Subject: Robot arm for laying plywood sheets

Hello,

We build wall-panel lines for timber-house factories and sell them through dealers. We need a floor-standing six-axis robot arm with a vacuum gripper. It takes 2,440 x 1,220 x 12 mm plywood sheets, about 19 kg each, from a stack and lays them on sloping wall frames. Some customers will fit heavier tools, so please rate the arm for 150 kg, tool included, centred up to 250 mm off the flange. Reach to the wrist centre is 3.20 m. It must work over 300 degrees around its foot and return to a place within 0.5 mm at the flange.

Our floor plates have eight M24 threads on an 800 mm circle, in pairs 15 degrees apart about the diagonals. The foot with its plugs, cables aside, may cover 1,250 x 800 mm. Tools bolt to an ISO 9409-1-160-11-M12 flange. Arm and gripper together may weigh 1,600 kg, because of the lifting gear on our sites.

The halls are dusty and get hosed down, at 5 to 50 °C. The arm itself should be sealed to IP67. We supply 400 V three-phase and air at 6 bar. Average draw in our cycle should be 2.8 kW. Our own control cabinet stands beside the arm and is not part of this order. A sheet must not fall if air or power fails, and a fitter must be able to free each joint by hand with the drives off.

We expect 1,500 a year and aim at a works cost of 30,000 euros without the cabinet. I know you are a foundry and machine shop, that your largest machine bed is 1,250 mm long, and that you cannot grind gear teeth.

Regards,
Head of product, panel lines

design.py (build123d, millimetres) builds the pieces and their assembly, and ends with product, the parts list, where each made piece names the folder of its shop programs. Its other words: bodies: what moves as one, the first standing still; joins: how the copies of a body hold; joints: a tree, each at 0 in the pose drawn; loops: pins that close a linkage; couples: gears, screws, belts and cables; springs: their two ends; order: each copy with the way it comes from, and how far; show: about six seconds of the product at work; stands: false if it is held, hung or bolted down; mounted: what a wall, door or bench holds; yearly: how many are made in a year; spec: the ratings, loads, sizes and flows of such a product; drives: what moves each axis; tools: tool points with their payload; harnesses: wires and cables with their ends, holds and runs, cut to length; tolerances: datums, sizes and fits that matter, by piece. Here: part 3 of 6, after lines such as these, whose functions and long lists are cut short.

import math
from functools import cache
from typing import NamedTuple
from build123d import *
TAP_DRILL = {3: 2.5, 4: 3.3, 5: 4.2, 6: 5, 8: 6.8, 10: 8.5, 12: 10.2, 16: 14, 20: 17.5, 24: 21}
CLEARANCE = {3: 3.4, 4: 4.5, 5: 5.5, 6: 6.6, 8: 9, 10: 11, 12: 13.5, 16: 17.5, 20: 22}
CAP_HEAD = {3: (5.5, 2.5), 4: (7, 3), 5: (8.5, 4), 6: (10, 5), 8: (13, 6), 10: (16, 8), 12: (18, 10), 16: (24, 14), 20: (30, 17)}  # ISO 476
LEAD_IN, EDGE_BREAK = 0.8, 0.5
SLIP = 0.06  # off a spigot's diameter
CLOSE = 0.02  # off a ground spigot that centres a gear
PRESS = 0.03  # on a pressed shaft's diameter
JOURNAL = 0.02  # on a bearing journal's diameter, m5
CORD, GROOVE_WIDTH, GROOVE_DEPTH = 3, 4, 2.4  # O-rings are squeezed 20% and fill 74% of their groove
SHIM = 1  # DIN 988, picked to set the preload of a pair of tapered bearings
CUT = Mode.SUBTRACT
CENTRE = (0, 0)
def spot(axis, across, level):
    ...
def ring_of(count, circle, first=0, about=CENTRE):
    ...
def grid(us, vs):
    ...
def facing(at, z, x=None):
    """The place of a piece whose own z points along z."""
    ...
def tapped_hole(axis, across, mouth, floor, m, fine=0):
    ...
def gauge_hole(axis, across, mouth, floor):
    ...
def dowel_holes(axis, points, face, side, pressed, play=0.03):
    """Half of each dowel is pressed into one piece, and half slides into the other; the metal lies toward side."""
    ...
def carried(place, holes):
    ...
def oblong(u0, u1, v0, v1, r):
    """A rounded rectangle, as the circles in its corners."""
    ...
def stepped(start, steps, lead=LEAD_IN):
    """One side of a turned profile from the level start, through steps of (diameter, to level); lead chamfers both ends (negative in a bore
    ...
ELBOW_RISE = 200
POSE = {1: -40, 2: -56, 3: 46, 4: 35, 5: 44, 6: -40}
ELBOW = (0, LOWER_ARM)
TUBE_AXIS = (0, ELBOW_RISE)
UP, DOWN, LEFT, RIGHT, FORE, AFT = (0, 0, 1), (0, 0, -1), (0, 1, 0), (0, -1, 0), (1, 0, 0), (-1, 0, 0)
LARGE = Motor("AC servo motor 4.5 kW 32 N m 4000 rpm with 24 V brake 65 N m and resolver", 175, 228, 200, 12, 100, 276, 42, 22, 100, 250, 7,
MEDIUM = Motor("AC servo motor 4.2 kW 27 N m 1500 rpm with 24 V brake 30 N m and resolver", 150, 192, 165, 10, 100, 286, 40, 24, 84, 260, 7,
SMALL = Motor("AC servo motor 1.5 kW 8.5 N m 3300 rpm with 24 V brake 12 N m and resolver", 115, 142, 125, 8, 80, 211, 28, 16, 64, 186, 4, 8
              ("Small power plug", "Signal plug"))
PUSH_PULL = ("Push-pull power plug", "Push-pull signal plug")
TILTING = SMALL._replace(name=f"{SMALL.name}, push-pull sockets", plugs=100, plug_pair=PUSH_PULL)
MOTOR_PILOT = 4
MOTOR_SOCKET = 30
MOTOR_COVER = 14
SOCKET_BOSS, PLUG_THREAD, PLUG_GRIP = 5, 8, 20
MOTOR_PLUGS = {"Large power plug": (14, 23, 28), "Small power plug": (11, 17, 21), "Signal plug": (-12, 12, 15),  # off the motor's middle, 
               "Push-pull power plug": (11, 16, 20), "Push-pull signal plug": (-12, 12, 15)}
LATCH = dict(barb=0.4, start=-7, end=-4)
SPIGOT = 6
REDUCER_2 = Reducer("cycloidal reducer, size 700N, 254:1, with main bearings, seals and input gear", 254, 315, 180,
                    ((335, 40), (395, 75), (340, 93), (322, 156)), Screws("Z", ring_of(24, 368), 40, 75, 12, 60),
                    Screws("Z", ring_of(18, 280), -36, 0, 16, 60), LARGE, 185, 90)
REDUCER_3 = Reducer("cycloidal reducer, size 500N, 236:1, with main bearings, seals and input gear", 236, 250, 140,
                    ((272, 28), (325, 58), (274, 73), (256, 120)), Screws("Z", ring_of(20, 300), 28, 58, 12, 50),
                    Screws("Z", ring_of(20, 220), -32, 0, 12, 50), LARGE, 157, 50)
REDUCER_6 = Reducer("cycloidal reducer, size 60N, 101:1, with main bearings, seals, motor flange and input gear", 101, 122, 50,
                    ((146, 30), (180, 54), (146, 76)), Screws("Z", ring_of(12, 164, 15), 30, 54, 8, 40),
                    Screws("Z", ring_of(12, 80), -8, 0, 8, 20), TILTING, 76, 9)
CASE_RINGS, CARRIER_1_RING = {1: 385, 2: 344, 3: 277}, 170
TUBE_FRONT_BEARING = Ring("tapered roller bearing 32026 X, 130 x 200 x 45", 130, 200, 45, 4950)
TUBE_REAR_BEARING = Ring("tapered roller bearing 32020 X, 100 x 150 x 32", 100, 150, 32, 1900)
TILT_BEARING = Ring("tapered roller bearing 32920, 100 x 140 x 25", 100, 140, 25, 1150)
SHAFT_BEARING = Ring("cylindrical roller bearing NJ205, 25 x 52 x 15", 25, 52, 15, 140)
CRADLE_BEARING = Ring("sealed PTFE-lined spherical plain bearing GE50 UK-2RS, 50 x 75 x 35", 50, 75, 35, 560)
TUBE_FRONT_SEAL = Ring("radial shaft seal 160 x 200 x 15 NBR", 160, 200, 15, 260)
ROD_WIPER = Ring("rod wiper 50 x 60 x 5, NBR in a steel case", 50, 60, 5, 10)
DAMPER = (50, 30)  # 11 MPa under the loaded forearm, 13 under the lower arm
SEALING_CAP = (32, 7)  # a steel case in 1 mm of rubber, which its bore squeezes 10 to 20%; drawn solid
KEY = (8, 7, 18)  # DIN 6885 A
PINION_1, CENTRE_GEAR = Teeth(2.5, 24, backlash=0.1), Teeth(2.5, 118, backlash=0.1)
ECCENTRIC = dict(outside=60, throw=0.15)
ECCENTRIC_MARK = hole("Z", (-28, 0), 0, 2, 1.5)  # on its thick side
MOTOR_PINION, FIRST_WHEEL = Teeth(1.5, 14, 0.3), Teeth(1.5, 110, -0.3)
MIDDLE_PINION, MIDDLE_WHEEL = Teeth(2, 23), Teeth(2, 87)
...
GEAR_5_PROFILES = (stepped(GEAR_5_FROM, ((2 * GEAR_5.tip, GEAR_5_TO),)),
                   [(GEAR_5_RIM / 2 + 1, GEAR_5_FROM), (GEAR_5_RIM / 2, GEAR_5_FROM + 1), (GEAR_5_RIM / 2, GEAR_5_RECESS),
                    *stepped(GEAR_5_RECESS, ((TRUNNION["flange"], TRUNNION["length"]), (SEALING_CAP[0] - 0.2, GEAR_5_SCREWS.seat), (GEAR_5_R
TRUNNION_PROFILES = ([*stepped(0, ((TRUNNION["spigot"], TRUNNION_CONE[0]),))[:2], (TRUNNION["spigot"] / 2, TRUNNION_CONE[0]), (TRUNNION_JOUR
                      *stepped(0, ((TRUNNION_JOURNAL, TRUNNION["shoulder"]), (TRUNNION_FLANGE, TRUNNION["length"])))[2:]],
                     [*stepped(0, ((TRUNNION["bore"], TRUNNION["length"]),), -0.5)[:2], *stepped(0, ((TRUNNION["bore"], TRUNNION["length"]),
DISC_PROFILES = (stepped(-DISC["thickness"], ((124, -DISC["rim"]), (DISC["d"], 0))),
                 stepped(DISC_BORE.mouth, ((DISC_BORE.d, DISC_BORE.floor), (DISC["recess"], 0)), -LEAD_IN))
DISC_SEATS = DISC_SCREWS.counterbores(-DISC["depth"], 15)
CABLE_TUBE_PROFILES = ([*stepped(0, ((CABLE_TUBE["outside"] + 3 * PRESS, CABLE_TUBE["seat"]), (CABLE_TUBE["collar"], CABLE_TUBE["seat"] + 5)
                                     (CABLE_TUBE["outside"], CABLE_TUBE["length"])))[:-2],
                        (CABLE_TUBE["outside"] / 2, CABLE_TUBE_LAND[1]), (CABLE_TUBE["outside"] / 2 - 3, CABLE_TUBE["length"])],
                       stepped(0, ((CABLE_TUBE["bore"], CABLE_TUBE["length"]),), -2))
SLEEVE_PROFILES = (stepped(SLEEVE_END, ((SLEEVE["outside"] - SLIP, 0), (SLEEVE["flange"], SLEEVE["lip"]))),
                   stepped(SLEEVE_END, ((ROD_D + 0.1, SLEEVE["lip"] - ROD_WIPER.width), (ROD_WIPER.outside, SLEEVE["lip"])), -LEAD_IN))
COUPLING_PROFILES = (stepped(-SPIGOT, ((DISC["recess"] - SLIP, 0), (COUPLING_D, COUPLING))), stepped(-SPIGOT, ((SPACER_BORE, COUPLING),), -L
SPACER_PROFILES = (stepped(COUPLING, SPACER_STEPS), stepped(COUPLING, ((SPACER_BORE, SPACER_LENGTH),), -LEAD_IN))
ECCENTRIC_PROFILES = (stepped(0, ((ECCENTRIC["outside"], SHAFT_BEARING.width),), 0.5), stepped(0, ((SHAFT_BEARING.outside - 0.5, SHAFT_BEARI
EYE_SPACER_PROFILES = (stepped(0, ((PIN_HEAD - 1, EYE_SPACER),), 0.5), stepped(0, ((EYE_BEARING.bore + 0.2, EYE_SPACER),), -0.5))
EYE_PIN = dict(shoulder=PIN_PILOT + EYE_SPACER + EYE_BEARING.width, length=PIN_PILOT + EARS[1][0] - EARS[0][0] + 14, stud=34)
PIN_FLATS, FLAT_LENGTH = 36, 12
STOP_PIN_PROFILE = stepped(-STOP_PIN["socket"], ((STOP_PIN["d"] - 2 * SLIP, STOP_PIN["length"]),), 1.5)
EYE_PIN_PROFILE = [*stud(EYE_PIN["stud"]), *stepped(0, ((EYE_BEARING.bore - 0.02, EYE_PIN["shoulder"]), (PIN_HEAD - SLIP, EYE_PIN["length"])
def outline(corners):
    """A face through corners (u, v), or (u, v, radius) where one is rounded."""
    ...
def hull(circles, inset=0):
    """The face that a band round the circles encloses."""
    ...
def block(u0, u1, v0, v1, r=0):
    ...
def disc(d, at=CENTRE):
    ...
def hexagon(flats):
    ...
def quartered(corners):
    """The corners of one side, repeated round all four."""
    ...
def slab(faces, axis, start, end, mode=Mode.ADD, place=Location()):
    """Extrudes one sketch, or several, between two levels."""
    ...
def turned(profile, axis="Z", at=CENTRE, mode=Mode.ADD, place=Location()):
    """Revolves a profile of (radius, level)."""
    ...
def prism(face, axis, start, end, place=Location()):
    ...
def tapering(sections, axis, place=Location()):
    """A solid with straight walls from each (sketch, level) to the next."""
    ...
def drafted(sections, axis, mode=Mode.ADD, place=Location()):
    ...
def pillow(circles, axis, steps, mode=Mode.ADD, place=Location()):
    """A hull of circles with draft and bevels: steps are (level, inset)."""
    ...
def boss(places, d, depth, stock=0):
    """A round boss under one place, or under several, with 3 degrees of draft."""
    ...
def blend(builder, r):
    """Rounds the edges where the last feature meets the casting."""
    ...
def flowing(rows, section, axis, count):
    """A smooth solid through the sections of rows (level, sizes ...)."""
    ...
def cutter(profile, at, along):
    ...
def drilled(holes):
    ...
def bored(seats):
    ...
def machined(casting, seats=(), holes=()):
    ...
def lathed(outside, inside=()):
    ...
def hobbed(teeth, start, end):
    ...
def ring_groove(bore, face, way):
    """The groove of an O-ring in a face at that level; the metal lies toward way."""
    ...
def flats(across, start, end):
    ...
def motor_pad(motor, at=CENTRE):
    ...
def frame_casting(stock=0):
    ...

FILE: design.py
def make_frame():
    return machined(frame_casting(), FRAME_SEATS, FRAME_HOLES)


def board_cover_casting(stock=0):
    with BuildPart() as cover:
        pillow(BOARD_COVER, "Z", ((-stock, -stock / 20), (12, 0.6), (BOARD_COVER_HEIGHT, 6)))
        slab(hull(GUARD, -1), "Z", -1, stock, place=GUARD_AT)
        pillow(BOARD_COVER, "Z", ((-4, 17), (BOARD_COVER_HEIGHT - 5, 19)), CUT)
        for post in (*BOARD_POSTS, *carried(GUARD_AT, GUARD_SCREWS.tapped())):
            boss(facing((post.at.X, post.at.Y, -stock if post.tap == 3 else 3), DOWN), 7 if post.tap == 3 else 10, 14 + stock * (post.tap == 3))
    return cover.part


def make_board_cover():
    return machined(board_cover_casting(), BOARD_COVER_SEATS, BOARD_COVER_HOLES)


# ================================================================ balancer
def cradle_casting(stock=0):
    with BuildPart() as cradle:
        web = ((0, 0, 58), (-20, -90, 38), (2, -146, 30), (86, CRADLE_SOLE + 32, 24), (222, CRADLE_SOLE + 24, 18))
        pillow(web, "Y", ((-CRADLE_WEB, 3), (0, 0), (CRADLE_WEB, 3)))
        turned(((0, -CRADLE_BOSS), (CRADLE_R, -CRADLE_BOSS, 4), (CRADLE_R, CRADLE_BOSS, 4), (0, CRADLE_BOSS)), "Y")
        for p in DRESS_SCREWS.points:
            turned(((0, -CRADLE_BOSS), (11, -CRADLE_BOSS), (13, 0), (11, CRADLE_BOSS), (0, CRADLE_BOSS)), "Y", p)
            blend(cradle, 5)
        slab(hull(CRADLE_FOOT), "Z", CRADLE_SOLE - stock, CRADLE_SCREWS.seat - 2)
        slab([hull(land) for land in CRADLE_LANDS], "Z", CRADLE_SCREWS.seat - 2, CRADLE_SCREWS.seat + stock)
        slab(disc(CRADLE_BEARING.outside - 6), "Y", -CRADLE_BOSS, CRADLE_BOSS, CUT)
    return cradle.part


def make_cradle():
    return machined(cradle_casting(), CRADLE_SEATS, CRADLE_HOLES)


def can_trunnion(stock=0):
    """The ground profile of a trunnion: shoulder, journal and lead-in."""
    r, end = (CRADLE_BEARING.bore + JOURNAL) / 2 + stock, TRUNNION_ROOT + CRADLE_BEARING.width + 2
    return (29, TRUNNION_ROOT + stock), (r, TRUNNION_ROOT + stock), (r, end - 1), (r - 1, end)


def spring_pilot(seat, height):
    inner, outer = SPRING_PILOT
    return (inner, seat), (inner + 2, seat + height), (outer - 2, seat + height), (outer, seat)


def balancer_housing_casting(stock=0):
    with BuildPart() as can:
        turned(((CAN_BORE, CAN_REAR - stock), (CAN_FLANGE, CAN_REAR - stock), (CAN_FLANGE, CAN_REAR + 32, 4), (CAN_R, CAN_REAR + 32, 4),
                (CAN_R, CAN_FRONT - 8, 24), (70, CAN_FRONT - 4), (62, CAN_FRONT - 3), (62, CAN_FRONT + stock), (0, CAN_FRONT + stock),
                (0, CAN_FLOOR), *spring_pilot(CAN_FLOOR, -12), (CAN_BORE, CAN_FLOOR, 6)))
        for way in (FORE, AFT):
            journal = can_trunnion(stock)
            turned(((0, CAN_BORE + 1), (56, CAN_BORE + 1), (50, TRUNNION_ROOT - 5, 4), (29, TRUNNION_ROOT - 5), *journal, (0, journal[-1][1])),
                   place=facing((0, 0, 0), way))
        boss(facing((0, CAN_R + 10, 110), LEFT), 44, 16)  # lifting pad
        blend(can, 5)
    return can.part


def make_balancer_housing():
    return machined(balancer_housing_casting(), CAN_SEATS, CAN_HOLES)


def rod_eye_casting(stock=0):
    with BuildPart() as eye:
        slab(hull(EYE_OUTLINE), "X", -EYE_WIDTH / 2, EYE_WIDTH / 2 + stock)
    return eye.part


def make_rod_eye():
    return machined(rod_eye_casting(), EYE_SEATS, EYE_HOLES)


def piston_casting(stock=0):
    with BuildPart() as piston:
        turned(((0, -PISTON_THICKNESS - stock), (40, -PISTON_THICKNESS - stock), (40, -PISTON_THICKNESS + 1), (PISTON_R - 1, -14), (PISTON_R, 0),
                *spring_pilot(0, 12)[::-1], (42, 2, 4), (40, PISTON_HUB), (0, PISTON_HUB)))
    return piston.part


def make_piston():
    return machined(piston_casting(), PISTON_SEATS, PISTON_HOLES)


# ================================================================ lower arm
def arm_section(back, front, outer, inner, rear_bevel, front_bevel, wall=0):
    """Flat faces outside and inside, bevelled edges, and flanks that lean in from the parting."""
    back, front, outer, inner, ease, r = back + wall, front - wall, outer + wall, inner - wall, 0.6 * wall, 26 - wall
    return outline(((back + rear_bevel - ease, outer, r), (front - front_bevel + ease, outer, r), (front - 2, outer + 36 - ease, r),
                    (front, ARM_PARTING, 200), (front - 4, inner - 36 + ease, r), (front - 60 + ease, inner, r), (back + 60 - ease, inner, r),
                    (back + 4, inner - 36 + ease, r), (back, ARM_PARTING, 200), (back + 2, outer + 46 - ease, r)))


def lower_arm_casting(stock=0, skin=0):
    """The screw lands locate nothing, and are ground from a thin skin until they clean up"""
    with BuildPart() as arm:
        add(flowing(ARM_ROWS, arm_section, "Z", 17))
        turned(((0, HUB_2_FACE + stock), (160, HUB_2_FACE + stock), (160, HUB_2_FACE), (162, HUB_2_FACE - 3), (DISH_R - 2, HUB_2_FACE - 3, 5),
                (DISH_R + 2, -268, 14), (0, -268)), "Y")
        blend(arm, 3)
        turned(((0, HUB_3_FACE + stock), (126, HUB_3_FACE + stock), (126, HUB_3_FACE), (130, -161), (HUB_3_R, -161, 10), (HUB_3_R + 2, -300, 10), (0, -300)), "Y", ELBOW)
        blend(arm, 5)
        slab(outline(STOP_2_LUG), "Z", -STOP_HALF, STOP_HALF, place=STOP_2_AT)
        if stock:
            slab(block(STOP_2_RADIUS - 26, STOP_2_RADIUS + 26, -STOP_HALF, STOP_HALF), "Y", STOP_2_END - 1, STOP_2_END + stock, place=STOP_2_AT)
        add([cutter(((0, -338), (11, -338), (19, -330), (0, -330)), spot("Y", p, 0), LEFT) for p in ARM_PADS])
        room = flowing(ARM_ROWS, lambda *row: arm_section(*row, ARM_WALL), "Z", 17)
        between_hubs = outline(((-400, 60), (DISH_RIM, 60), (DISH_RIM, 110), (0, 110), (0, 1200), (-400, 1200)))
        room -= [prism(hull(STOP_3_NOTCH, -ARM_WALL), "Z", 0, side * (DAMPER_SEAT + 28), at) for at, side in STOP_3_ENDS]
        add(room & prism(between_hubs, "X", -300, 300), mode=CUT)
        add([prism(hull(STOP_3_NOTCH), "Z", -side * STOP_HALF, side * DAMPER_SEAT, at) for at, side in STOP_3_ENDS], mode=CUT)
        add([prism(disc(DAMPER[0] + 1), "Z", -26, 0, damper) for damper in ARM_DAMPERS[2:]])
        boss(EQUIPMENT_BOSSES, 32, 26)
        scoop_floor = ((250, 60), (-60, 150, 50), (-128, 60, 60), (-128, -110), (-230, -125), (-230, -260), (250, -260))
        scoop_mouth = ((270, 92), (-92, 226, 24), (-150, 70, 60), (-140, -100), (-240, -112), (-240, -270), (270, -270))
        drafted(((outline(scoop_floor), DISH_RIM), (outline(scoop_mouth), -345)), "Y", CUT)
        slab(outline(((-345, 1185), (-205, 1445), (-345, 1445))), "X", -200, 200, CUT)
        blend(arm, 3)
        floors, dishes = [], []
        for spigot, bore, screws in zip(ARM_SEATS, (DISH_BORE, HUB_3_BORE), (REDUCER_2.output_screws, REDUCER_3.output_screws)):
            at, face, lip = spot("Y", spigot.at, 0), spigot.mouth, spigot.d / 2 - stock
            seat, (inner, outer), relief = face + screws.seat, screw_land(screws), spigot.d / 2 + 2
            floors.append(cutter(((0, face - 12), (bore + 1, face - 12), (bore + 1, seat - 2), (0, seat - 2)), at, LEFT))
            dishes += [cutter(((0, seat + 8), (inner - 4, seat + 8), (inner, seat - skin), (outer, seat - skin), (outer + 1, seat + 2), (bore, seat + 2),
                               (bore + 4, -350), (0, -350)), at, LEFT),
                       cutter(((0, face + 5), (lip, face + 5), (lip, spigot.floor), (relief, spigot.floor), (relief, spigot.floor - 6, 3), (0, spigot.floor - 6)), at, LEFT)]
        add(floors)
        add(dishes, mode=CUT)
        slab(outline(((-300, -140), (-120, -140), (-120, 30, 20), (-300, 30))), "Y", EARS[0][1] - 2, EARS[1][0] + 2, CUT)
        ear = (hull(((*EYE, 55), (-176, 70, 22))) - disc(2 * DISH_BORE + 12)).face()
        add([prism(ear, "Y", start, end) for start, end in EARS])
        slab(disc(PIN_HEAD - 2 * stock, EYE), "Y", EARS[0][0] - 1, EARS[0][1] + 1, CUT)
        slab([block(x - 32, x + 32, z - 45, z + 45, 31) for x, z in ARM_WINDOWS], "Y", -200, -100, CUT)
        blend(arm, 5)
        boss(ARM_BRACKETS, 48, 20)
        boss(ELBOW_BRACKET, 48, 10)
    return arm.part


def screw_land(screws):
    """Inner and outer radius of the raised ring under a circle of screw heads."""
    r = math.hypot(*screws.points[0])
    return r - screws.m, r + screws.m


def make_lower_arm():
    return machined(lower_arm_casting(), ARM_SEATS, (PIN_SEAT, *ARM_HOLES))


# ================================================================ arm housing and forearm
def arm_housing_casting(stock=0):
    with BuildPart() as housing:
        turned(((0, -103), (102, -103), (100, 120, 60), (118, 175, 40), (117, HOUSING_NOSE, 8), (0, HOUSING_NOSE)), "X", TUBE_AXIS)
        pillow(GEAR_CASE, "X", ((CASE_JOINT - stock, 0), (MOTOR_4_SEAT - 16, 1), (MOTOR_4_SEAT - 7, 5), (MOTOR_4_SEAT - 4, 12)))
        blend(housing, 10)
        boss([Pos(*p, POST_TOP) for p in VALVE_PLATE_SCREWS.points], 32, 105)
        boss(TOP_BRACKET, 50, 44)
        blend(housing, 5)
        boss(CASE_BRACKET, 50, 38)
        boss(facing(spot("X", SHAFT_4, MOTOR_4_SEAT - 1), FORE), 68, 6)
        pillow(((*STOP_LUG, 42), (138, 92, 46)), "Y", ((-120, 0), (-40, -8)))
        slab(block(STOP_3_RADIUS - 25, STOP_3_RADIUS + 25, -STOP_HALF, STOP_HALF, 3), "Y", STOP_3_Y - 25, -100, place=STOP_3_AT)  # meets the axis 3 dampers
        blend(housing, 5)
        slab(hull(((0, ELBOW_RISE + GAUGE_4[1], 11), (0, 110, 24))), "X", HOUSING_NOSE - 24, HOUSING_NOSE - 1)
        turned(((0, -71), (88, -71, 6), (88, 125), (103, 175), (103, 205), (90, 212), (90, FRONT_BEARING_AT + 5), (0, FRONT_BEARING_AT + 5)), "X", TUBE_AXIS, CUT)
        turned(((0, HOUSING_HUB_FACE), (HOUSING_HUB_R, HOUSING_HUB_FACE, 5), (HOUSING_HUB_R - 2, -48, 16), (148, -30, 10),
                (144, MOTOR_3_SEAT - 5, 14), (0, MOTOR_3_SEAT - 5)), "Y")
        slab(hull(((*GAUGE_3, 11), (0, -170, 20))), "Y", HOUSING_HUB_FACE + 2, -100)
        slab(motor_pad(LARGE), "Y", 0, MOTOR_3_SEAT + stock)
        slab(motor_pad(MEDIUM, MOTOR_4), "X", CASE_FLOOR, MOTOR_4_SEAT + stock)
        boss(HOUSING_PLUGS + CASE_PLUGS, 32, 10, stock)
        blend(housing, 3)
        gear_room = tapering(((hull(GEAR_CASE, RIM), CASE_JOINT - 12), (hull(GEAR_CASE, RIM + 1), CASE_FLOOR)), "X")
        add(gear_room - cutter(((0, -150), (179, -150), (179, -90), (170, -73), (160, -45), (142, -35), (142, 10), (0, 10)), (0, 0, 0), LEFT), mode=CUT)
        turned(((0, -118), (68, -118), (68, -66), (56, -58), (56, 170), (0, 170)), "X", TUBE_AXIS, CUT)
        turned(((0, -160), (173, -160), (172, HOUSING_HUB_FACE), (133, HOUSING_HUB_FACE), (132, 0, 8), (30, 0), (30, 30), (0, 30)), "Y", mode=CUT)
        turned(((38, CASE_FLOOR - 1), (40, CASE_FLOOR + 3), (88, CASE_FLOOR + 3), (90, CASE_FLOOR - 1)), "X", SHAFT_4, CUT)  # 5 mm under the first wheel
    return housing.part


def make_arm_housing():
    return machined(arm_housing_casting(), HOUSING_SEATS, HOUSING_HOLES)


def gear_case_cover_casting(stock=0):
    with BuildPart() as cover:
        pillow(GEAR_CASE, "X", ((CASE_JOINT + stock, -stock / 20), (CASE_BACK + 7, 1), (CASE_BACK, 8)))
        pillow(GEAR_CASE, "X", ((CASE_JOINT + 4, RIM + 5), (CASE_BACK + 9, RIM + 7)), CUT)
        for p, d in ((TUBE_AXIS, 160), (SHAFT_4, 80)):
            boss(facing(spot("X", p, CASE_JOINT + stock), FORE), d, 18 + stock)
        for p in CAP_SCREWS.points:
            boss(CAP_AT * facing((*p, -20), DOWN), 26, 14)
        boss(FOREARM_GROMMET_AT, 140, 10)
        slab(disc(118, TUBE_AXIS), "X", CASE_BACK - 12, CASE_JOINT + 4, CUT)
    return cover.part


def make_gear_case_cover():
    return machined(gear_case_cover_casting(), CASE_COVER_SEATS, CASE_COVER_HOLES)


def cable_cap_casting(stock=0):
    with BuildPart() as cap:
        turned(((0, -stock), (CAP_R + stock / 20, -stock), (CAP_R - CAP_HEIGHT / 20, CAP_HEIGHT, 26), (0, CAP_HEIGHT)))
        for p in CAP_SCREWS.points:
            boss(Pos(*p, CAP_SCREWS.seat), 24, CAP_SCREWS.seat + stock)
        turned(((0, -5), (CAP_R - 5, -5), (CAP_R - 9, CAP_HEIGHT - 5, 21), (0, CAP_HEIGHT - 5)), mode=CUT)
        slab(outline(((-44, -5), (44, -5), (38, 74, 16), (-38, 74, 16))), "X", 60, CAP_R + 5, CUT)  # cable mouth
    return cap.part


def make_cable_cap():
    return machined(cable_cap_casting(), holes=CAP_SCREWS.clear())

def tube_journals(stock=0):
    """The ground profiles of the tube: rear journal with the O-ring's rebate, front journal with the seal's cone and land, and flange with spigot."""
    rear, front = ((b.bore + JOURNAL) / 2 + stock for b in (TUBE_REAR_BEARING, TUBE_FRONT_BEARING))
    land, spigot, hub = TUBE_FRONT_SEAL.bore / 2 + stock, (FLANGE_SPIGOT - 3 * SLIP) / 2 + stock, (GEAR_4_BORE - CLOSE) / 2 + stock
    rebate, step, shoulder = rear - GROOVE_DEPTH, TUBE_END + GROOVE_WIDTH - stock, TUBE_SHOULDER - stock
    return (((TUBE_BORE / 2, TUBE_END - stock), (rebate - 0.5, TUBE_END - stock), (rebate, TUBE_END + 1 - stock), (rebate, step), (hub - 0.5, step),
             (hub, step + 1), (hub, CASE_FLOOR - 2), (rear, CASE_FLOOR), (rear, -76)),
            ((front - 1, FRONT_BEARING_AT - 3), (front, FRONT_BEARING_AT - 1), (front, shoulder), (land - 3.5, shoulder), (land, shoulder + 6), (land, TUBE_COLLAR)),
            ((FLANGE_R, TUBE_JOINT + stock), (spigot, TUBE_JOINT + stock), (spigot, TUBE_JOINT + SPIGOT - 1), (spigot - 1, TUBE_JOINT + SPIGOT)))


def forearm_tube_casting(stock=0):
    """Longer than the lathe: journals and flange are roughed on the mill and ground"""
    rear, front, flange = tube_journals(stock)
    with BuildPart() as tube:
        turned((*rear, (48, -76), (48, 150, 40), (62, 205), (62, FRONT_BEARING_AT - 3), *front, (104, TUBE_COLLAR), (104, 308, 6), (89, 325, 30),
                (88, 560, 200), (81, 610, 200), (81, TUBE_SCREWS.seat, 4), (FLANGE_R, TUBE_SCREWS.seat, 3), *flange,
                (0, TUBE_JOINT + SPIGOT), (0, TUBE_END - stock)), "X")
        for at in TUBE_COVERS_AT:
            pillow(TUBE_COVER, "Z", ((-20, -12), (0, -3)), place=at)
            blend(tube, 10)
        slab(hull(((*GAUGE_4, 11), (0, -96, 18))), "X", TUBE_COLLAR + 1, 306)
        turned(((0, TUBE_END - 5), (TUBE_BORE / 2, TUBE_END - 5), (TUBE_BORE / 2, -88), (30, -72), (30, 160, 40), (52, 215, 40), (52, 278, 10),
                (66, 286, 8), (68, 302, 10), (80, 316, 16), (80, 555, 100), (72, 610, 100), (72, 665, 20), (64, 680),
                (64, TUBE_JOINT + 10), (0, TUBE_JOINT + 10)), "X", mode=CUT)
        add([prism(hull(TUBE_WINDOW), "Z", -30, 1, at) for at in TUBE_COVERS_AT], mode=CUT)
    return tube.part


def make_forearm_tube():
    return machined(forearm_tube_casting(), holes=TUBE_HOLES)


def arm_extension_casting(stock=0):
    spigot, tip = (FLANGE_SPIGOT - 3 * SLIP) / 2 + stock, WRIST_JOINT + SPIGOT + stock
    with BuildPart() as extension:
        turned(((63, TUBE_JOINT - stock), (FLANGE_R, TUBE_JOINT - stock), (FLANGE_R, TUBE_JOINT + 48, 10), (EXTENSION_R + 2, TUBE_JOINT + 72, 20),
                (EXTENSION_R, WRIST_JOINT - 70, 200), (81, WRIST_SCREWS.seat, 4), (FLANGE_R, WRIST_SCREWS.seat, 3), (FLANGE_R, WRIST_JOINT + stock),
                (spigot, WRIST_JOINT + stock), (spigot, tip - LEAD_IN), (spigot - LEAD_IN, tip), (63, tip), (63, WRIST_JOINT - 10), (70, WRIST_JOINT - 22, 10),
                (EXTENSION_R - EXTENSION_WALL, WRIST_JOINT - 70, 200), (EXTENSION_R + 2 - EXTENSION_WALL, TUBE_JOINT + 68, 24), (103, TUBE_JOINT + 40, 3),
                (83, TUBE_JOINT + 40, 4), (83, TUBE_JOINT + 20, 6), (63, TUBE_JOINT + 16)), "X")
    return extension.part


def make_arm_extension():
    return machined(arm_extension_casting(), EXTENSION_SEATS, EXTENSION_HOLES)


# ================================================================ wrist
def wrist_section(right, left, height, r, wall=0):
    return block(right + wall, left - wall, wall - height, height - wall, r - wall)


def fork_gap(wall=0):
    """Flared above and below: height, flare and set-back."""
    rows = ((-140, 17, 36), (-94, 0, 0), (94, 0, 0), (140, 17, 36))
    return tapering([(block(FORK_BOTTOM - back - wall, 260, -FORK - flare - wall, FORK + flare + wall, 55 + wall), z) for z, flare, back in rows], "Z")


def wrist_housing_casting(stock=0):
    """A thin shell, with rims and bosses only where screws and bearings sit: its weight counts most on axis 3."""
    side = WRIST_WALL + 2
    gear_room = tapering([(hull(GEAR_CHEEK, inset), y) for y, inset in ((GEAR_JOINT - 5, RIM), (-134, RIM), (-126, side), (-CHEEK_FLOOR, side))], "Y")
    cable_room = tapering([(hull(CABLE_CHEEK, inset), y) for y, inset in ((84, side), (108, side), (116, RIM), (CABLE_JOINT + 5, RIM))], "Y")
    cheeks = prism(hull(GEAR_CHEEK, 2), "Y", -200, -FORK), prism(hull(CABLE_CHEEK, 2), "Y", 112, 200)
    motor_room = flowing(WRIST_ROWS, lambda *row: wrist_section(*row, WRIST_WALL), "X", 12) & prism(disc(500), "X", -433, -222)
    with BuildPart() as wrist:
        add(flowing(WRIST_ROWS, wrist_section, "X", 12))
        turned(((0, WRIST_REAR - stock), (FLANGE_R + 2, WRIST_REAR - stock), (FLANGE_R + 3, -425), (0, -425)), "X")
        pillow(GEAR_CHEEK, "Y", ((GEAR_JOINT - stock, -stock / 39), (-80, 2)))
        blend(wrist, 10)
        pillow(CABLE_CHEEK, "Y", ((80, 2), (CABLE_JOINT + stock, -stock / 30)))
        slab(hull(((*GAUGE_5, 9), (110, 0, 18))), "Y", FORK - 1, 122)
        boss(CHEEK_PLUG, 28, 12, stock)
        for room in (fork_gap(), motor_room.cut(fork_gap(WRIST_WALL), *cheeks), gear_room - fork_gap(WRIST_WALL), cable_room - fork_gap(WRIST_WALL)):
            add(room, mode=CUT)
        turned(((0, WRIST_REAR - 5), (63, WRIST_REAR - 5), (63, WRIST_REAR + 16), (83, WRIST_REAR + 20, 6), (83, -425), (0, -425)), "X", mode=CUT)
        turned(((0, MOTOR_5_SEAT + stock), (MOTOR_5_PAD / 2, MOTOR_5_SEAT + stock), (MOTOR_5_PAD / 2, MOTOR_5_SEAT), (MOTOR_5_PAD / 2 + 4, MOTOR_5_SEAT - 3),
                (MOTOR_5_PAD / 2 + 4, MOTOR_5_SEAT - MOTOR_5_WALL), (0, MOTOR_5_SEAT - MOTOR_5_WALL)), "Y", MOTOR_5)
        for s, top in TILT_BOSSES.items():
            boss(facing((0, s * top, 0), (0, s, 0)), 156, top - FORK - 1)
        for p, r in ((FINAL_SHAFT_5, 37), (MIDDLE_SHAFT_5, 34)):
            turned(((0, GEAR_FLOOR + 2), (r, GEAR_FLOOR + 2), (r + 4, -FORK - 1), (28, 8 - FORK), (0, 8 - FORK)), "Y", p)
        slab(block(-12, 12, -52, 52, 11), "X", FORK_BOTTOM - 15, FORK_BOTTOM - 1)  # behind the damper
        slab(block(-280, 122, -13, 13), "Y", -FORK - 1, GEAR_FLOOR + 3)  # ribs, through which the bosses are fed
        slab(block(72, 116, -13, 13), "Y", FORK + 1, 110)
        slab(block(-FORK - 4, 0, -13, 13), "X", FORK_BOTTOM - 14, FORK_BOTTOM - 1)
        boss(CLIP_AT, 26, 10)
    return wrist.part


def make_wrist_housing():
    return machined(wrist_housing_casting(), (*WRIST_SEATS, MOTOR_5_FACE, MOTOR_5_PILOT), WRIST_HOLES)


def wrist_gear_cover_casting(stock=0):
    with BuildPart() as cover:
        pillow(GEAR_CHEEK, "Y", ((GEAR_JOINT + stock, -stock / 20), (GEAR_JOINT - 20, 1), (GEAR_OUTSIDE + 12, 6), (GEAR_OUTSIDE + 3, 16), (GEAR_OUTSIDE, 28)))
        pillow(GEAR_CHEEK, "Y", ((GEAR_JOINT + 4, RIM + 5), (GEAR_ROOF - 2, RIM + 7), (GEAR_OUTSIDE + 10, 34)), CUT)
        for p, d in ((FINAL_SHAFT_5, 80), (MIDDLE_SHAFT_5, 72)):
            boss(facing(spot("Y", p, GEAR_ROOF - 2), LEFT), d, 13)
            blend(cover, 5)
        boss(WRIST_PLUG * Pos(0, 0, -17) * Rot(180, 0, 0), 30, 12)
        blend(cover, 3)
    return cover.part


def make_wrist_gear_cover():
    return machined(wrist_gear_cover_casting(), GEAR_COVER_SEATS, GEAR_COVER_HOLES)


def wrist_cable_cover_casting(stock=0):
    with BuildPart() as cover:
        pillow(CABLE_CHEEK, "Y", ((CABLE_JOINT - stock, -stock / 20), (CABLE_JOINT + 20, 1), (CABLE_OUTSIDE - 4, 9), (CABLE_OUTSIDE, 18)))
        pillow(CABLE_CHEEK, "Y", ((CABLE_JOINT - 4, RIM + 4), (CABLE_OUTSIDE - 5, RIM + 7)), CUT)
        pillow(oblong(-128, -84, -34, 34, 10), "Y", ((CABLE_OUTSIDE - 13, 0), (CABLE_OUTSIDE - 4, -12)))
    return cover.part


def make_wrist_cable_cover():
    return machined(wrist_cable_cover_casting(), CABLE_COVER_SEATS, CABLE_COVER_HOLES)


def tilt_housing_casting(stock=0):
    with BuildPart() as tilt:
        turned(((0, 72), (TILT_R - 1, 72, 6), (TILT_R - 0.5, TILT_FACE + stock), (0, TILT_FACE + stock)), "X")
        for s in (-1, 1):
            pillow(((0, 0, 62), (80, -22, 20), (80, 22, 20)), "Y", ((s * TILT_EAR, 0), (s * (TILT_R - 3), 1), (s * TILT_R, 4)))
        pillow([(*p, 9) for p in STAY_SCREWS.points[:2]], "Z", ((-20, -1), (0, 0)), place=STAY_AT)
        turned(((0, 60), (75, 60), (75, TILT_FACE - 27), (0, TILT_FACE - 27)), "X", mode=CUT)
        slab(disc(EAR_BORE), "Y", -TILT_R, 0, CUT)
        slab(disc(EAR_BORE - 2 * stock), "Y", 0, TILT_R, CUT)
    return tilt.part


def make_tilt_housing():
    return machined(tilt_housing_casting(), TILT_SEATS, TILT_HOLES)


def motor_octagon(motor):
    """The outline of a motor's connection box, whose corners clear the flange screws."""
    r, diagonal = 10, motor.circle / 2 - 0.85 * motor.m
    flat = motor.side / 2 - r
    reach = (diagonal - r) * math.sqrt(2) - flat
    return quartered(((flat, -reach, r), (flat, reach, r)))


def motor_cover_casting(motor, stock=0):
    with BuildPart() as cover:
        pillow(motor_octagon(motor), "Z", ((-stock, -stock / 20), (10, 0.5), (MOTOR_COVER, 4)))
        turned(((0, -4), (motor.side / 2 - 17, -4), (motor.side / 2 - 18, MOTOR_COVER - 5, 3), (0, MOTOR_COVER - 5)), mode=CUT)
    return cover.part


def motor_cover_seats(motor):
    return motor.cover().counterbores(MOTOR_COVER, 11)


def make_motor_cover(motor):
    return machined(motor_cover_casting(motor), motor_cover_seats(motor), motor.cover().clear())


def make_large_motor_cover():
    return make_motor_cover(LARGE)


def make_medium_motor_cover():
    return make_motor_cover(MEDIUM)


def make_small_motor_cover():
    return make_motor_cover(SMALL)


# ================================================================ gears and turned pieces: z is the axis
def make_pinion(profile, teeth, face):
    """Its shank is chilled and shrunk into the hollow end of the motor's shaft"""
    with BuildPart() as pinion:
        lathed(profile)
        hobbed(teeth, *face)
    return pinion.part


def make_axis_1_pinion():
    return make_pinion(PINION_1_PROFILE, PINION_1, PINION_1_FACE)


def make_axis_4_pinion():
    return make_pinion(PINION_4_PROFILE, MOTOR_PINION, MOTOR_PINION_FACE)


def make_motor_pinion():
    return make_pinion(MOTOR_PINION_PROFILE, MOTOR_PINION, MOTOR_PINION_FACE)


def wheel_profiles(teeth):
    return stepped(0, ((2 * teeth.tip, WHEEL_WIDTH),)), stepped(0, ((WHEEL_BORE, WHEEL_WIDTH),), -LEAD_IN)


def make_wheel(teeth):
    with BuildPart() as wheel:
        lathed(*wheel_profiles(teeth))
        hobbed(teeth, 0, WHEEL_WIDTH)
        slab(block(0, KEYWAY_TOP, -KEY[0] / 2, KEY[0] / 2), "Z", 0, WHEEL_WIDTH, CUT)
        drilled(WHEEL_HOLES)
    return wheel.part


def make_first_wheel():
    return make_wheel(FIRST_WHEEL)


def make_middle_wheel():
    return make_wheel(MIDDLE_WHEEL)


def key_place(wheel_at):
    return facing((KEYWAY_FLOOR, 0, wheel_at + WHEEL_WIDTH / 2), FORE, UP)


def make_pinion_shaft(profile, teeth, face, wheel_at):
    with BuildPart() as shaft:
        lathed(profile)
        hobbed(teeth, *face)
        add(key_place(wheel_at) * make_key(), mode=CUT)
    return shaft.part


def make_final_pinion_shaft():
    return make_pinion_shaft(FINAL_SHAFT_PROFILE, FINAL_PINION, FINAL_FACE, FINAL_WHEEL_AT)


def make_middle_pinion_shaft():
    return make_pinion_shaft(MIDDLE_SHAFT_PROFILE, MIDDLE_PINION, MIDDLE_FACE, MIDDLE_WHEEL_AT)


def make_axis_4_gear():
    """Screwed to the tube's end, it sets the two tube bearings against each other."""
    with BuildPart() as gear:
        lathed(*GEAR_4_PROFILES)
        hobbed(GEAR_4, 0, GEAR_WIDTH)
        drilled(GEAR_4_SCREWS.clear())
    return gear.part


def make_axis_5_gear():
    with BuildPart() as gear:
        lathed(*GEAR_5_PROFILES)
        hobbed(GEAR_5, GEAR_5_FROM, GEAR_5_TO)
        ring_groove(TILT_BEARING.bore, TRUNNION["length"], 1)
        drilled(GEAR_5_SCREWS.clear())
    return gear.part


def make_trunnion():
    with BuildPart() as trunnion:
        lathed(*TRUNNION_PROFILES)
        drilled(TRUNNION_SCREWS.clear())
    return trunnion.part


def make_tool_disc():
    with BuildPart() as tool_disc:
        lathed(*DISC_PROFILES)
        bored(DISC_SEATS)
        drilled(DISC_HOLES)
    return tool_disc.part


def make_cable_tube():
    with BuildPart() as tube:
        lathed(*CABLE_TUBE_PROFILES)
    return tube.part


def make_stop_pin():
    with BuildPart() as pin:
        lathed(STOP_PIN_PROFILE)
        drilled(STOP_PIN_HOLES)
    return pin.part


def make_eye_pin():
    with BuildPart() as pin:
        lathed(EYE_PIN_PROFILE)
        flats(PIN_FLATS, EYE_PIN["length"] - FLAT_LENGTH, EYE_PIN["length"])
    return pin.part


def make_eye_spacer():
    with BuildPart() as spacer:
        lathed(*EYE_SPACER_PROFILES)
    return spacer.part


def make_eccentric_sleeve():
    with BuildPart() as sleeve:
        lathed(*ECCENTRIC_PROFILES)
        slab(disc(SHAFT_BEARING.seat, (ECCENTRIC["throw"], 0)), "Z", 0, SHAFT_BEARING.width, CUT)
        drilled([ECCENTRIC_MARK])
    return sleeve.part


def make_guide_sleeve():
    with BuildPart() as sleeve:
        lathed(*SLEEVE_PROFILES)
        drilled(SLEEVE_HOLES)
    return sleeve.part


def make_balancer_rod():
    with BuildPart() as rod:
        slab(disc(ROD_D), "Z", 0, ROD_LENGTH)
        drilled(ROD_HOLES)
    return rod.part


def make_spring(spring):
    with BuildPart() as coil:
        slab(disc(spring["outer"]) - disc(spring["outer"] - 2 * spring["wire"]), "Z", 0, SPRING_LENGTH)
    return coil.part


def make_outer_spring():
    return make_spring(OUTER_SPRING)


def make_middle_spring():
    return make_spring(MIDDLE_SPRING)


def make_inner_spring():
    return make_spring(INNER_SPRING)


def make_coupling_ring():
    with BuildPart() as ring:
        lathed(*COUPLING_PROFILES)
        bored(COUPLING_SEATS)
        drilled(COUPLING_HOLES)
    return ring.part


def make_gripper_spacer():
    with BuildPart() as spacer:
        lathed(*SPACER_PROFILES)
        drilled(SPACER_HOLES)
    return spacer.part


# ================================================================ sheet and plate: flat on z = 0
def cut_plate(shape, thickness, windows=()):
    with BuildPart() as plate:
        with BuildSketch():
            add(shape)
            add(windows, mode=CUT)
        extrude(amount=thickness)
    return plate.part


def large_plate(shape, thickness, windows):
    """Too large to tumble: both edges of its outline are chamfered."""
    with BuildPart() as plate:
        slab(shape, "Z", 0, thickness)
        chamfer(plate.faces().filter_by(Axis.Z).edges(), EDGE_BREAK)
        slab(windows, "Z", 0, thickness, CUT)
    return plate.part


def screw_windows(screws, place=Location()):
    return [disc(CLEARANCE[screws.m], tuple((place * Pos(p)).position)[:2]) for p in screws.points]


def connector_plate_blank():
    windows = [*screw_windows(CONNECTOR_PLATE_SCREWS), *(Pos(at) * block(8.5 - span / 2, span / 2 - 8.5, -18, 18, 2) for at, span in SOCKETS.values())]
    return large_plate(hull(CONNECTOR_PLATE), PANEL, windows)


def make_connector_plate():
    return machined(connector_plate_blank(), holes=CONNECTOR_PLATE_HOLES)


def make_rear_cover():
    t, r, side, skirt = (REAR_COVER[size] for size in ("thickness", "radius", "side", "skirt"))
    with BuildPart() as cover:
        slab(outline(((side, -skirt), (side + t, -skirt), (side + t, t, r + t), (-side - t, t, r + t), (-side - t, -skirt), (-side, -skirt),
                      (-side, 0, r), (side, 0, r))), "X", REAR_COVER["rear"], REAR_COVER["front"])
        slab(screw_windows(REAR_COVER_SCREWS), "Z", 0, t, CUT)
    return cover.part


def tie_slots(ties, sheet=0):
    """A slot above and below each place where a bundle is tied on."""
    w, h = TIE_SLOT[0], max(TIE_SLOT[1], 0.75 * sheet)
    return [block(u - w / 2, u + w / 2, v - h / 2, v + h / 2, 1) for u, v in sorted({(u, v + side * TIE_SPAN / 2) for u, v in ties for side in (-1, 1)})]


def make_cable_bracket(leg):
    (t, r), (toe, heel, width) = BRACKET_SHEET[leg], (BRACKET[size] for size in ("toe", "heel", "width"))
    with BuildPart() as bracket:
        slab(outline(((-toe, 0), (heel, 0, r + t), (heel, leg), (heel - t, leg), (heel - t, t, r), (-toe, t))), "Y", -width / 2, width / 2)
        slab(screw_windows(BRACKET_SCREWS[leg]), "Z", 0, t, CUT)
        slab(tie_slots(grid((0,), BRACKET_TIES[leg])), "X", heel - t, heel, CUT)
    return bracket.part


def make_long_cable_bracket():
    return make_cable_bracket(LONG_LEG)


def make_short_cable_bracket():
    return make_cable_bracket(SHORT_LEG)


def make_end_plate():
    return cut_plate(disc(2 * CAN_FLANGE), END_PLATE, [disc(SEALING_CAP[0] - 0.4), *screw_windows(END_PLATE_SCREWS)])


def make_button_guard():
    return cut_plate(hull(GUARD), PLATE, [*screw_windows(GUARD_SCREWS), *(disc(16, p) for p in BUTTONS)])


def make_tube_cover():
    return cut_plate(hull(TUBE_COVER), PLATE, screw_windows(TUBE_COVER_SCREWS))


def dress_foot_blank():
    return cut_plate(outline(DRESS_FOOT), DRESS_PLATE, screw_windows(DRESS_SCREWS))


def make_dress_foot():
    return machined(dress_foot_blank(), holes=DRESS_FOOT_HOLES)


def make_dress_arm():
    return large_plate(outline(DRESS_ARM), DRESS_PLATE, [*screw_windows(DRESS_ARM_SCREWS), *tie_slots(DRESS_TIES, DRESS_PLATE)])


def make_air_stand():
    supply = screw_windows(UNIT_SCREWS, Pos(STAND_UNITS["Tool supply"][3]))
    return large_plate(outline(AIR_STAND), DRESS_PLATE, [*screw_windows(STAND_SCREWS), *screw_windows(POST_SCREWS), *supply])


def make_valve_plate():
    units = [window for at in PLATE_UNITS_AT for window in screw_windows(PLATE_UNIT_SCREWS, at)]
    slots = [at * slot for at in PLATE_TIES for slot in tie_slots([CENTRE], VALVE_PLATE)]
    return large_plate(outline(VALVE_PLATE_OUTLINE), VALVE_PLATE, [*screw_windows(VALVE_PLATE_SCREWS), *units, *slots])


def adapter_plate_blank():
    return large_plate(hull(ADAPTER_OUTLINE), ADAPTER, [disc(SPACER_BORE), *(Rot(0, 0, turn) * outline(ADAPTER_WINDOW) for turn in (0, 180))])

def make_adapter_plate():
    return machined(adapter_plate_blank(), holes=ADAPTER_HOLES)


def cup_holder_blank():
    return cut_plate(hull(((-4, 0, 16), (HOLDER_REACH, 0, 16))), HOLDER, [disc(CLEARANCE[8])])


def make_cup_holder():
    return machined(cup_holder_blank(), holes=HOLDER_HOLES)


def make_screen_comb():
    length, width = COMB["slot"]
    slots = [Pos(0, COMB["pitch"] * (0.5 - k)) * block(-length / 2, length / 2, -width / 2, width / 2, 1) for k in range(len(POSE) + 1)]
    return cut_plate(hull(COMB["outline"]), PLATE, [*screw_windows(COMB_SCREWS), *slots])


def make_swivel_stay():
    first, _, last = STAY_SCREWS.points
    return cut_plate(hull(((*first, 13), (*last, 10))), PLATE, screw_windows(STAY_SCREWS))


def make_heat_shield():
    return cut_plate(outline(SHIELD), SHIELD_SCREWS.seat, [*screw_windows(SHIELD_SCREWS), *tie_slots(SHIELD_TIES)])


def make_gasket(name):
    thickness, edge, window, screws = GASKETS[name]
    return cut_plate(hull(edge), thickness, [*screw_windows(screws), *([hull(*window)] if window else [])])


def make_cable_cover_gasket():
    return make_gasket("Cable cover gasket")


def make_tube_cover_gasket():
    return make_gasket("Tube cover gasket")


def make_board_cover_gasket():
    return make_gasket("Board cover gasket")


def make_button_membrane():
    return make_gasket("Button membrane")


def make_board(size, screws):
    return cut_plate(block(-size[0] / 2, size[0] / 2, -size[1] / 2, size[1] / 2), BOARD_THICKNESS, [disc(3.2, p) for p in screws.points])


def make_measuring_board():
    return make_board(MEASURING_BOARD, MEASURING_BOARD_SCREWS)


def make_brake_release_board():
    return make_board(BRAKE_BOARD, BRAKE_BOARD_SCREWS)


# ================================================================ rails: along x, lying on z = 0
def rail_section(cells):
    """The outline of a slotted profile of one or two square cells, and its voids."""
    half, top = RAIL / 2, cells * RAIL
    flank = ((SLOT / 2, 0), (SLOT / 2, SLOT_LIP), (10, SLOT_LIP), (10, 7), (5, SLOT_DEPTH))
    groove = [(-u, deep) for u, deep in flank] + list(flank[::-1])
    middles = [half + RAIL * k for k in range(cells)]
    side = [*groove, (half - 2, 0), (half, 2), *((half - deep, m + u) for m in middles for u, deep in groove), (half, top - 2), (half - 2, top)]
    voids = [ring_of(24, TAP_DRILL[8], about=(0, m)) for m in middles] + [ring_of(4, 6, 45, p) for p in grid((-15, 15), (5, top - 5))]
    if cells == 2:
        voids.append([(u, RAIL + v) for u, v in ((16, -6), (16, 6), (10, 6), (4, 12), (-4, 12), (-10, 6), (-16, 6),
                                                 (-16, -6), (-10, -6), (-4, -12), (4, -12), (10, -6))])
    return side + [(-u, top - v) for u, v in side], voids


def make_rail(cells, length, holes=()):
    edge, voids = rail_section(cells)
    with BuildPart() as rail:
        slab(outline(edge), "X", -length / 2, length / 2)
        slab([outline(void) for void in voids], "X", -length / 2, length / 2, CUT)
        if holes:
            drilled(holes)
    return rail.part


def make_inner_rail():
    return make_rail(2, LONG_RAIL)


def make_outer_rail():
    return make_rail(1, LONG_RAIL)


def make_cross_rail():
    return make_rail(1, CROSS_RAIL, CROSS_RAIL_HOLES)


def make_stand_post():
    return make_rail(1, STAND_RAIL)


def make_stand_beam():
    return make_rail(1, STAND_RAIL, BEAM_SCREWS.clear(SLOT))


# ================================================================ bought pieces
def motor_rooms(motor):
    """Where the magnets, the brake and the resolver begin."""
    return 34, motor.length - 78, motor.length - 34


def stator_holes(motor):
    sockets = [h for plug, at in motor.sockets().items() if plug not in PUSH_PULL
               for h in carried(at, [tapped_hole("Z", CENTRE, 0, -PLUG_THREAD - 2, MOTOR_PLUGS[plug][1], 1)])]
    return [*sockets, *carried(Pos(0, 0, motor.length), motor.cover().tapped()), *carried(SHIELD_AT, SHIELD_SCREWS.tapped() if motor is SMALL else [])]


def make_stator(motor):
    half, screws = motor.side / 2, motor.screws()
    magnets, brake, _ = motor_rooms(motor)
    flute = motor.circle / math.sqrt(8) - motor.m
    with BuildPart() as stator:
        slab(disc(motor.pilot - CLOSE), "Z", -MOTOR_PILOT, 0)
        slab(block(-half, half, -half, half) & disc(motor.corners), "Z", 0, screws.seat)
        slab(outline(quartered(((half - 2, -flute, 3), (half - 2, flute, 3), (flute, flute, 6)))), "Z", screws.seat, motor.length - 52)
        slab(hull(motor_octagon(motor)), "Z", motor.length - 52, motor.length)
        for turn in (90, 180, 270):  # cooling grooves
            slab([block(half - 5, half, flute * k - 2, flute * k + 2) for k in (-0.75, -0.55, 0.55, 0.75)], "Z", screws.seat + 12, brake - 10, CUT, Rot(0, 0, turn))
        slab(block(-23, 30, motor.plugs - 17, motor.plugs + 17, 8), "X", half - 4, half + SOCKET_BOSS)
        if motor is TILTING:  # the duct from the sockets to the connection box
            slab(block(-20, 20, motor.plugs, motor.length - 8, 6), "X", half - 4, half + SOCKET_BOSS - 1)
        bore = ((motor.shaft + 0.2, magnets - 2), (motor.rotor + 2, brake), (motor.rotor + 16, motor.length))
        turned(((0, -MOTOR_PILOT), *stepped(-MOTOR_PILOT, bore, 0), (0, motor.length)), mode=CUT)
        ring_groove(motor.flange_ring, 0, 1)
        ring_groove(motor.box_ring, motor.length, -1)
        drilled([*screws.clear(), *stator_holes(motor)])
        for plug, at in motor.sockets().items():
            if plug in PUSH_PULL:
                mouth = MOTOR_PLUGS[plug][1] + SLIP
                steps = (mouth + 2 * LATCH["barb"], LATCH["end"]), (mouth, 0)
                turned(((0, -PLUG_THREAD - 1), *stepped(-PLUG_THREAD - 1, steps, 0), (0, 0)), mode=CUT, place=at)
    return stator.part


def make_motor_plug(name):
    _, thread, grip = MOTOR_PLUGS[name]
    with BuildPart() as plug:
        lathed(stepped(-PLUG_THREAD, ((thread, 0), (grip, PLUG_GRIP))))
    return plug.part


def make_push_pull_plug(name):
    """Its sprung latches are drawn as one ring"""
    r, (barb, start, end) = MOTOR_PLUGS[name][1] / 2, LATCH.values()
    with BuildPart() as plug:
        add(make_motor_plug(name))
        turned(((0, start), (r, start), (r + barb, end), (0, end)))
        slab(disc(2 * r - 1.6), "Z", -PLUG_THREAD, 0, CUT)
    return plug.part


def make_rotor(motor):
    magnets, brake, _ = motor_rooms(motor)
    with BuildPart() as rotor:
        lathed(stepped(-MOTOR_PILOT, ((motor.shaft, magnets), (motor.rotor, brake - 2), (24, motor.length - 10))))
        slab(disc(motor.socket), "Z", -MOTOR_PILOT, MOTOR_SOCKET - MOTOR_PILOT, CUT)
    return rotor.part


def make_brake(motor):
    _, start, end = motor_rooms(motor)
    with BuildPart() as brake:
        steps = (motor.rotor + 16, end - 16), (motor.rotor, end - 10), (motor.rotor + 12, end)
        lathed(stepped(start, steps), stepped(start, ((24.4, end),), 0))
    return brake.part


def make_resolver(motor):
    start = motor_rooms(motor)[2]
    with BuildPart() as resolver:
        lathed(stepped(start, ((52, start + 22),)), stepped(start, ((24.6, start + 22),), 0))
    return resolver.part


def carrier_steps(reducer, gap=0):
    return (reducer.carrier + gap, 40 + gap / 2), (reducer.carrier - 30 + gap, 50 - gap / 2), (reducer.carrier - 14 + gap, reducer.case[-1][1] - 7 + gap)


def case_holes(reducer):
    """The smallest reducer carries its motor itself, and has the gauge holes of axes 5 and 6 in its flange."""
    if reducer is not REDUCER_6:
        return []
    flange, face = reducer.case[1][0] / 2, reducer.case_screws.seat
    return [*carried(Pos(0, 0, reducer.motor_at), reducer.motor.screws().tapped()), gauge_hole("Z", (0, -GAUGE_6), face, face + 10),
            gauge_hole("X", (0, REDUCER_6_AT.position.X - GAUGE_5[0]), flange, flange - 10)]


def carrier_holes(reducer):
    if reducer is not REDUCER_6:
        return reducer.output_screws.tapped()
    oil_way = tapped_hole("Z", CENTRE, 0, -10, 10, 1)._replace(depth=46)
    return [*reducer.output_screws.tapped(), *dowel_holes("Z", [DISC_DOWEL], 0, 1, False, DISC_DOWEL_PLAY), *(h for at in CARRIER_6_PLUGS for h in carried(at, [oil_way]))]


def make_case(reducer, ring=0):
    nose, flange, (pilot, pilot_end), *tail = reducer.case
    with BuildPart() as case:
        lathed(stepped(6, (nose, flange, (pilot - 2 * SLIP, pilot_end), *tail)),
               stepped(6, (*carrier_steps(reducer, 0.2), (reducer.motor.pilot, reducer.case[-1][1])), 0))
        if ring:
            ring_groove(ring, reducer.case_screws.joint, -1)
        drilled([*reducer.case_screws.clear(), *case_holes(reducer)])
    return case.part


def make_carrier(reducer):
    with BuildPart() as carrier:
        lathed(stepped(-SPIGOT, ((reducer.spigot - SLIP, 0), *carrier_steps(reducer))))
        slab(disc(reducer.motor.shaft - 3), "Z", reducer.case[-1][1] - 42, reducer.case[-1][1], CUT)
        drilled(carrier_holes(reducer))
    return carrier.part


def make_input_gear(reducer):
    shaft_end = reducer.motor_at - MOTOR_PILOT
    with BuildPart() as gear:
        lathed(stepped(reducer.case[-1][1] - 40, ((reducer.motor.shaft - 4, shaft_end), (reducer.motor.socket + PRESS, shaft_end + MOTOR_SOCKET - 1))))
    return gear.part


def make_case_1():
    with BuildPart() as case:
        lathed(stepped(BASE_DECK + 6, ((470, TURNTABLE), (380 - SLIP, TURNTABLE + 12))),
               stepped(BASE_DECK + 6, ((340.2, 240.1), (310.2, 249.9), (330.2, TURNTABLE + 12)), 0))
        bored(CASE_1_SCREWS.counterbores(BASE_DECK + 6, 27))
        slab([disc(12, p) for p in ring_of(16, 474)], "Z", TURNTABLE - 26, TURNTABLE, CUT)
        ring_groove(CASE_RINGS[1], TURNTABLE, -1)
        drilled(CASE_1_SCREWS.clear())
    return case.part


def make_carrier_1():
    with BuildPart() as carrier:
        lathed(stepped(BASE_DECK - SPIGOT, ((160 - SLIP, BASE_DECK), (340, 240), (310, 250), (330, 292))),
               stepped(BASE_DECK - SPIGOT, ((138, 230), (150, 245), (138, 292)), 0))
        ring_groove(CARRIER_1_RING, BASE_DECK, 1)
        drilled(CARRIER_1_SCREWS.tapped())
    return carrier.part


def make_centre_gear():
    start, end = (MOTOR_1_SEAT + z for z in PINION_1_FACE)
    with BuildPart() as gear:
        lathed(stepped(215, ((137.8, 230.1), (149.8, 244.9), (137.8, start + 2), (2 * CENTRE_GEAR.tip, end - 2))), stepped(215, ((116, end - 2),), 0))
        hobbed(CENTRE_GEAR, start + 2, end - 2)
    return gear.part


def make_inner_ring(b):
    """Those of the shaft and tilt bearings have one rib only, and slide out of their rollers."""
    rib, race = (b.bore + (b.outside - b.bore) * share for share in (0.36, 0.28))
    first, last = (race if b is kind else rib for kind in (TILT_BEARING, SHAFT_BEARING))
    with BuildPart() as ring:
        lathed(stepped(0, ((first, 0.15 * b.width), (race, 0.85 * b.width), (last, b.width)), 0), stepped(0, ((b.bore, b.width),), -0.6))
    return ring.part


def make_outer_ring(b):
    """With its rollers, as one band."""
    lip, rollers = b.outside - 0.3 * (b.outside - b.bore), b.bore + 0.28 * (b.outside - b.bore) + 0.08
    with BuildPart() as ring:
        lathed(stepped(0, ((b.outside, b.width),), 0.6), stepped(0, ((lip, 0.15 * b.width + 0.04), (rollers, 0.85 * b.width - 0.04), (lip, b.width)), 0))
    return ring.part


def make_seal(s):
    shaft, seat = s.bore / 2, s.outside / 2
    with BuildPart() as seal:
        turned(((shaft + 1, 0), (seat, 0), (seat, s.width), (seat - 2.5, s.width), (seat - 2.5, 2.5), (shaft + 3.5, 2.5),
                (shaft + 3.5, s.width - 1), (shaft, s.width - 1), (shaft, s.width - 3)))
    return seal.part


def make_rod_wiper():
    rod, seat, width = ROD_WIPER.bore / 2, ROD_WIPER.outside / 2, ROD_WIPER.width
    with BuildPart() as wiper:
        turned(((rod + 1.5, 0), (seat, 0), (seat, width), (rod, width), (rod, width - 1.5)))
    return wiper.part


@cache
def make_o_ring(bore):
    with BuildPart() as ring:
        Torus((bore + CORD) / 2, CORD / 2)
    return ring.part


def make_bearing_shim():
    return cut_plate(disc(TILT_BEARING.bore + 20), SHIM, [disc(TILT_BEARING.bore + 0.2)])


def make_cable_grommet(name):
    _, window, bundles = CABLE_ENTRIES[name]
    with BuildPart() as grommet:
        pillow(window, "Z", ((-ENTRY_DEPTH, 1), (4 - ENTRY_DEPTH, -1.5), (0, -1.5)))
        slab(hull(window, -6), "Z", 0, 4)
        slab([disc(d, p) for p, d in bundles], "Z", -ENTRY_DEPTH, 4, CUT)
    return grommet.part


def make_round_grommet(name):
    d, bundles = ROUND_GROMMETS[name]
    with BuildPart() as grommet:
        lathed(((d / 2 - 1, -ROUND_GROMMET_DEPTH), (d / 2 + 1.5, 4 - ROUND_GROMMET_DEPTH), (d / 2 + 1.5, 0)))
        slab([disc(hole_d, p) for p, hole_d in bundles], "Z", -ROUND_GROMMET_DEPTH, 0, CUT)
    return grommet.part


def make_stop_pin_screw():
    m, length, dog, tip = DOG_SCREW.values()
    with BuildPart() as screw:
        lathed(stepped(-length, ((dog, tip - length), (m, 0)), 0.5))
        slab(hexagon(m / 2), "Z", -m / 2, 0, CUT)
    return screw.part


@cache
def make_screw(m, length, flanged=False):
    head, key = CAP_HEAD[m]
    with BuildPart() as screw:
        flange = ((head / 2 + 2, 0), (head / 2 + 2, 1.5), (head / 2, 1.5)) if flanged else ((head / 2, 0),)
        lathed(((m / 2 - 0.5, -length), (m / 2, 0.5 - length), (m / 2, 0), *flange, (head / 2, 0.9 * m), (head / 2 - 0.1 * m, m)))
        slab(hexagon(key), "Z", 0.45 * m, m, CUT)
    return screw.part


def make_plain(d, start, end):
    with BuildPart() as pin:
        lathed(stepped(start, ((d, end),)))
    return pin.part


@cache
def make_key():
    with BuildPart() as key:
        with BuildSketch():
            SlotOverall(KEY[2], KEY[0])
        extrude(amount=KEY[1])
    return key.part
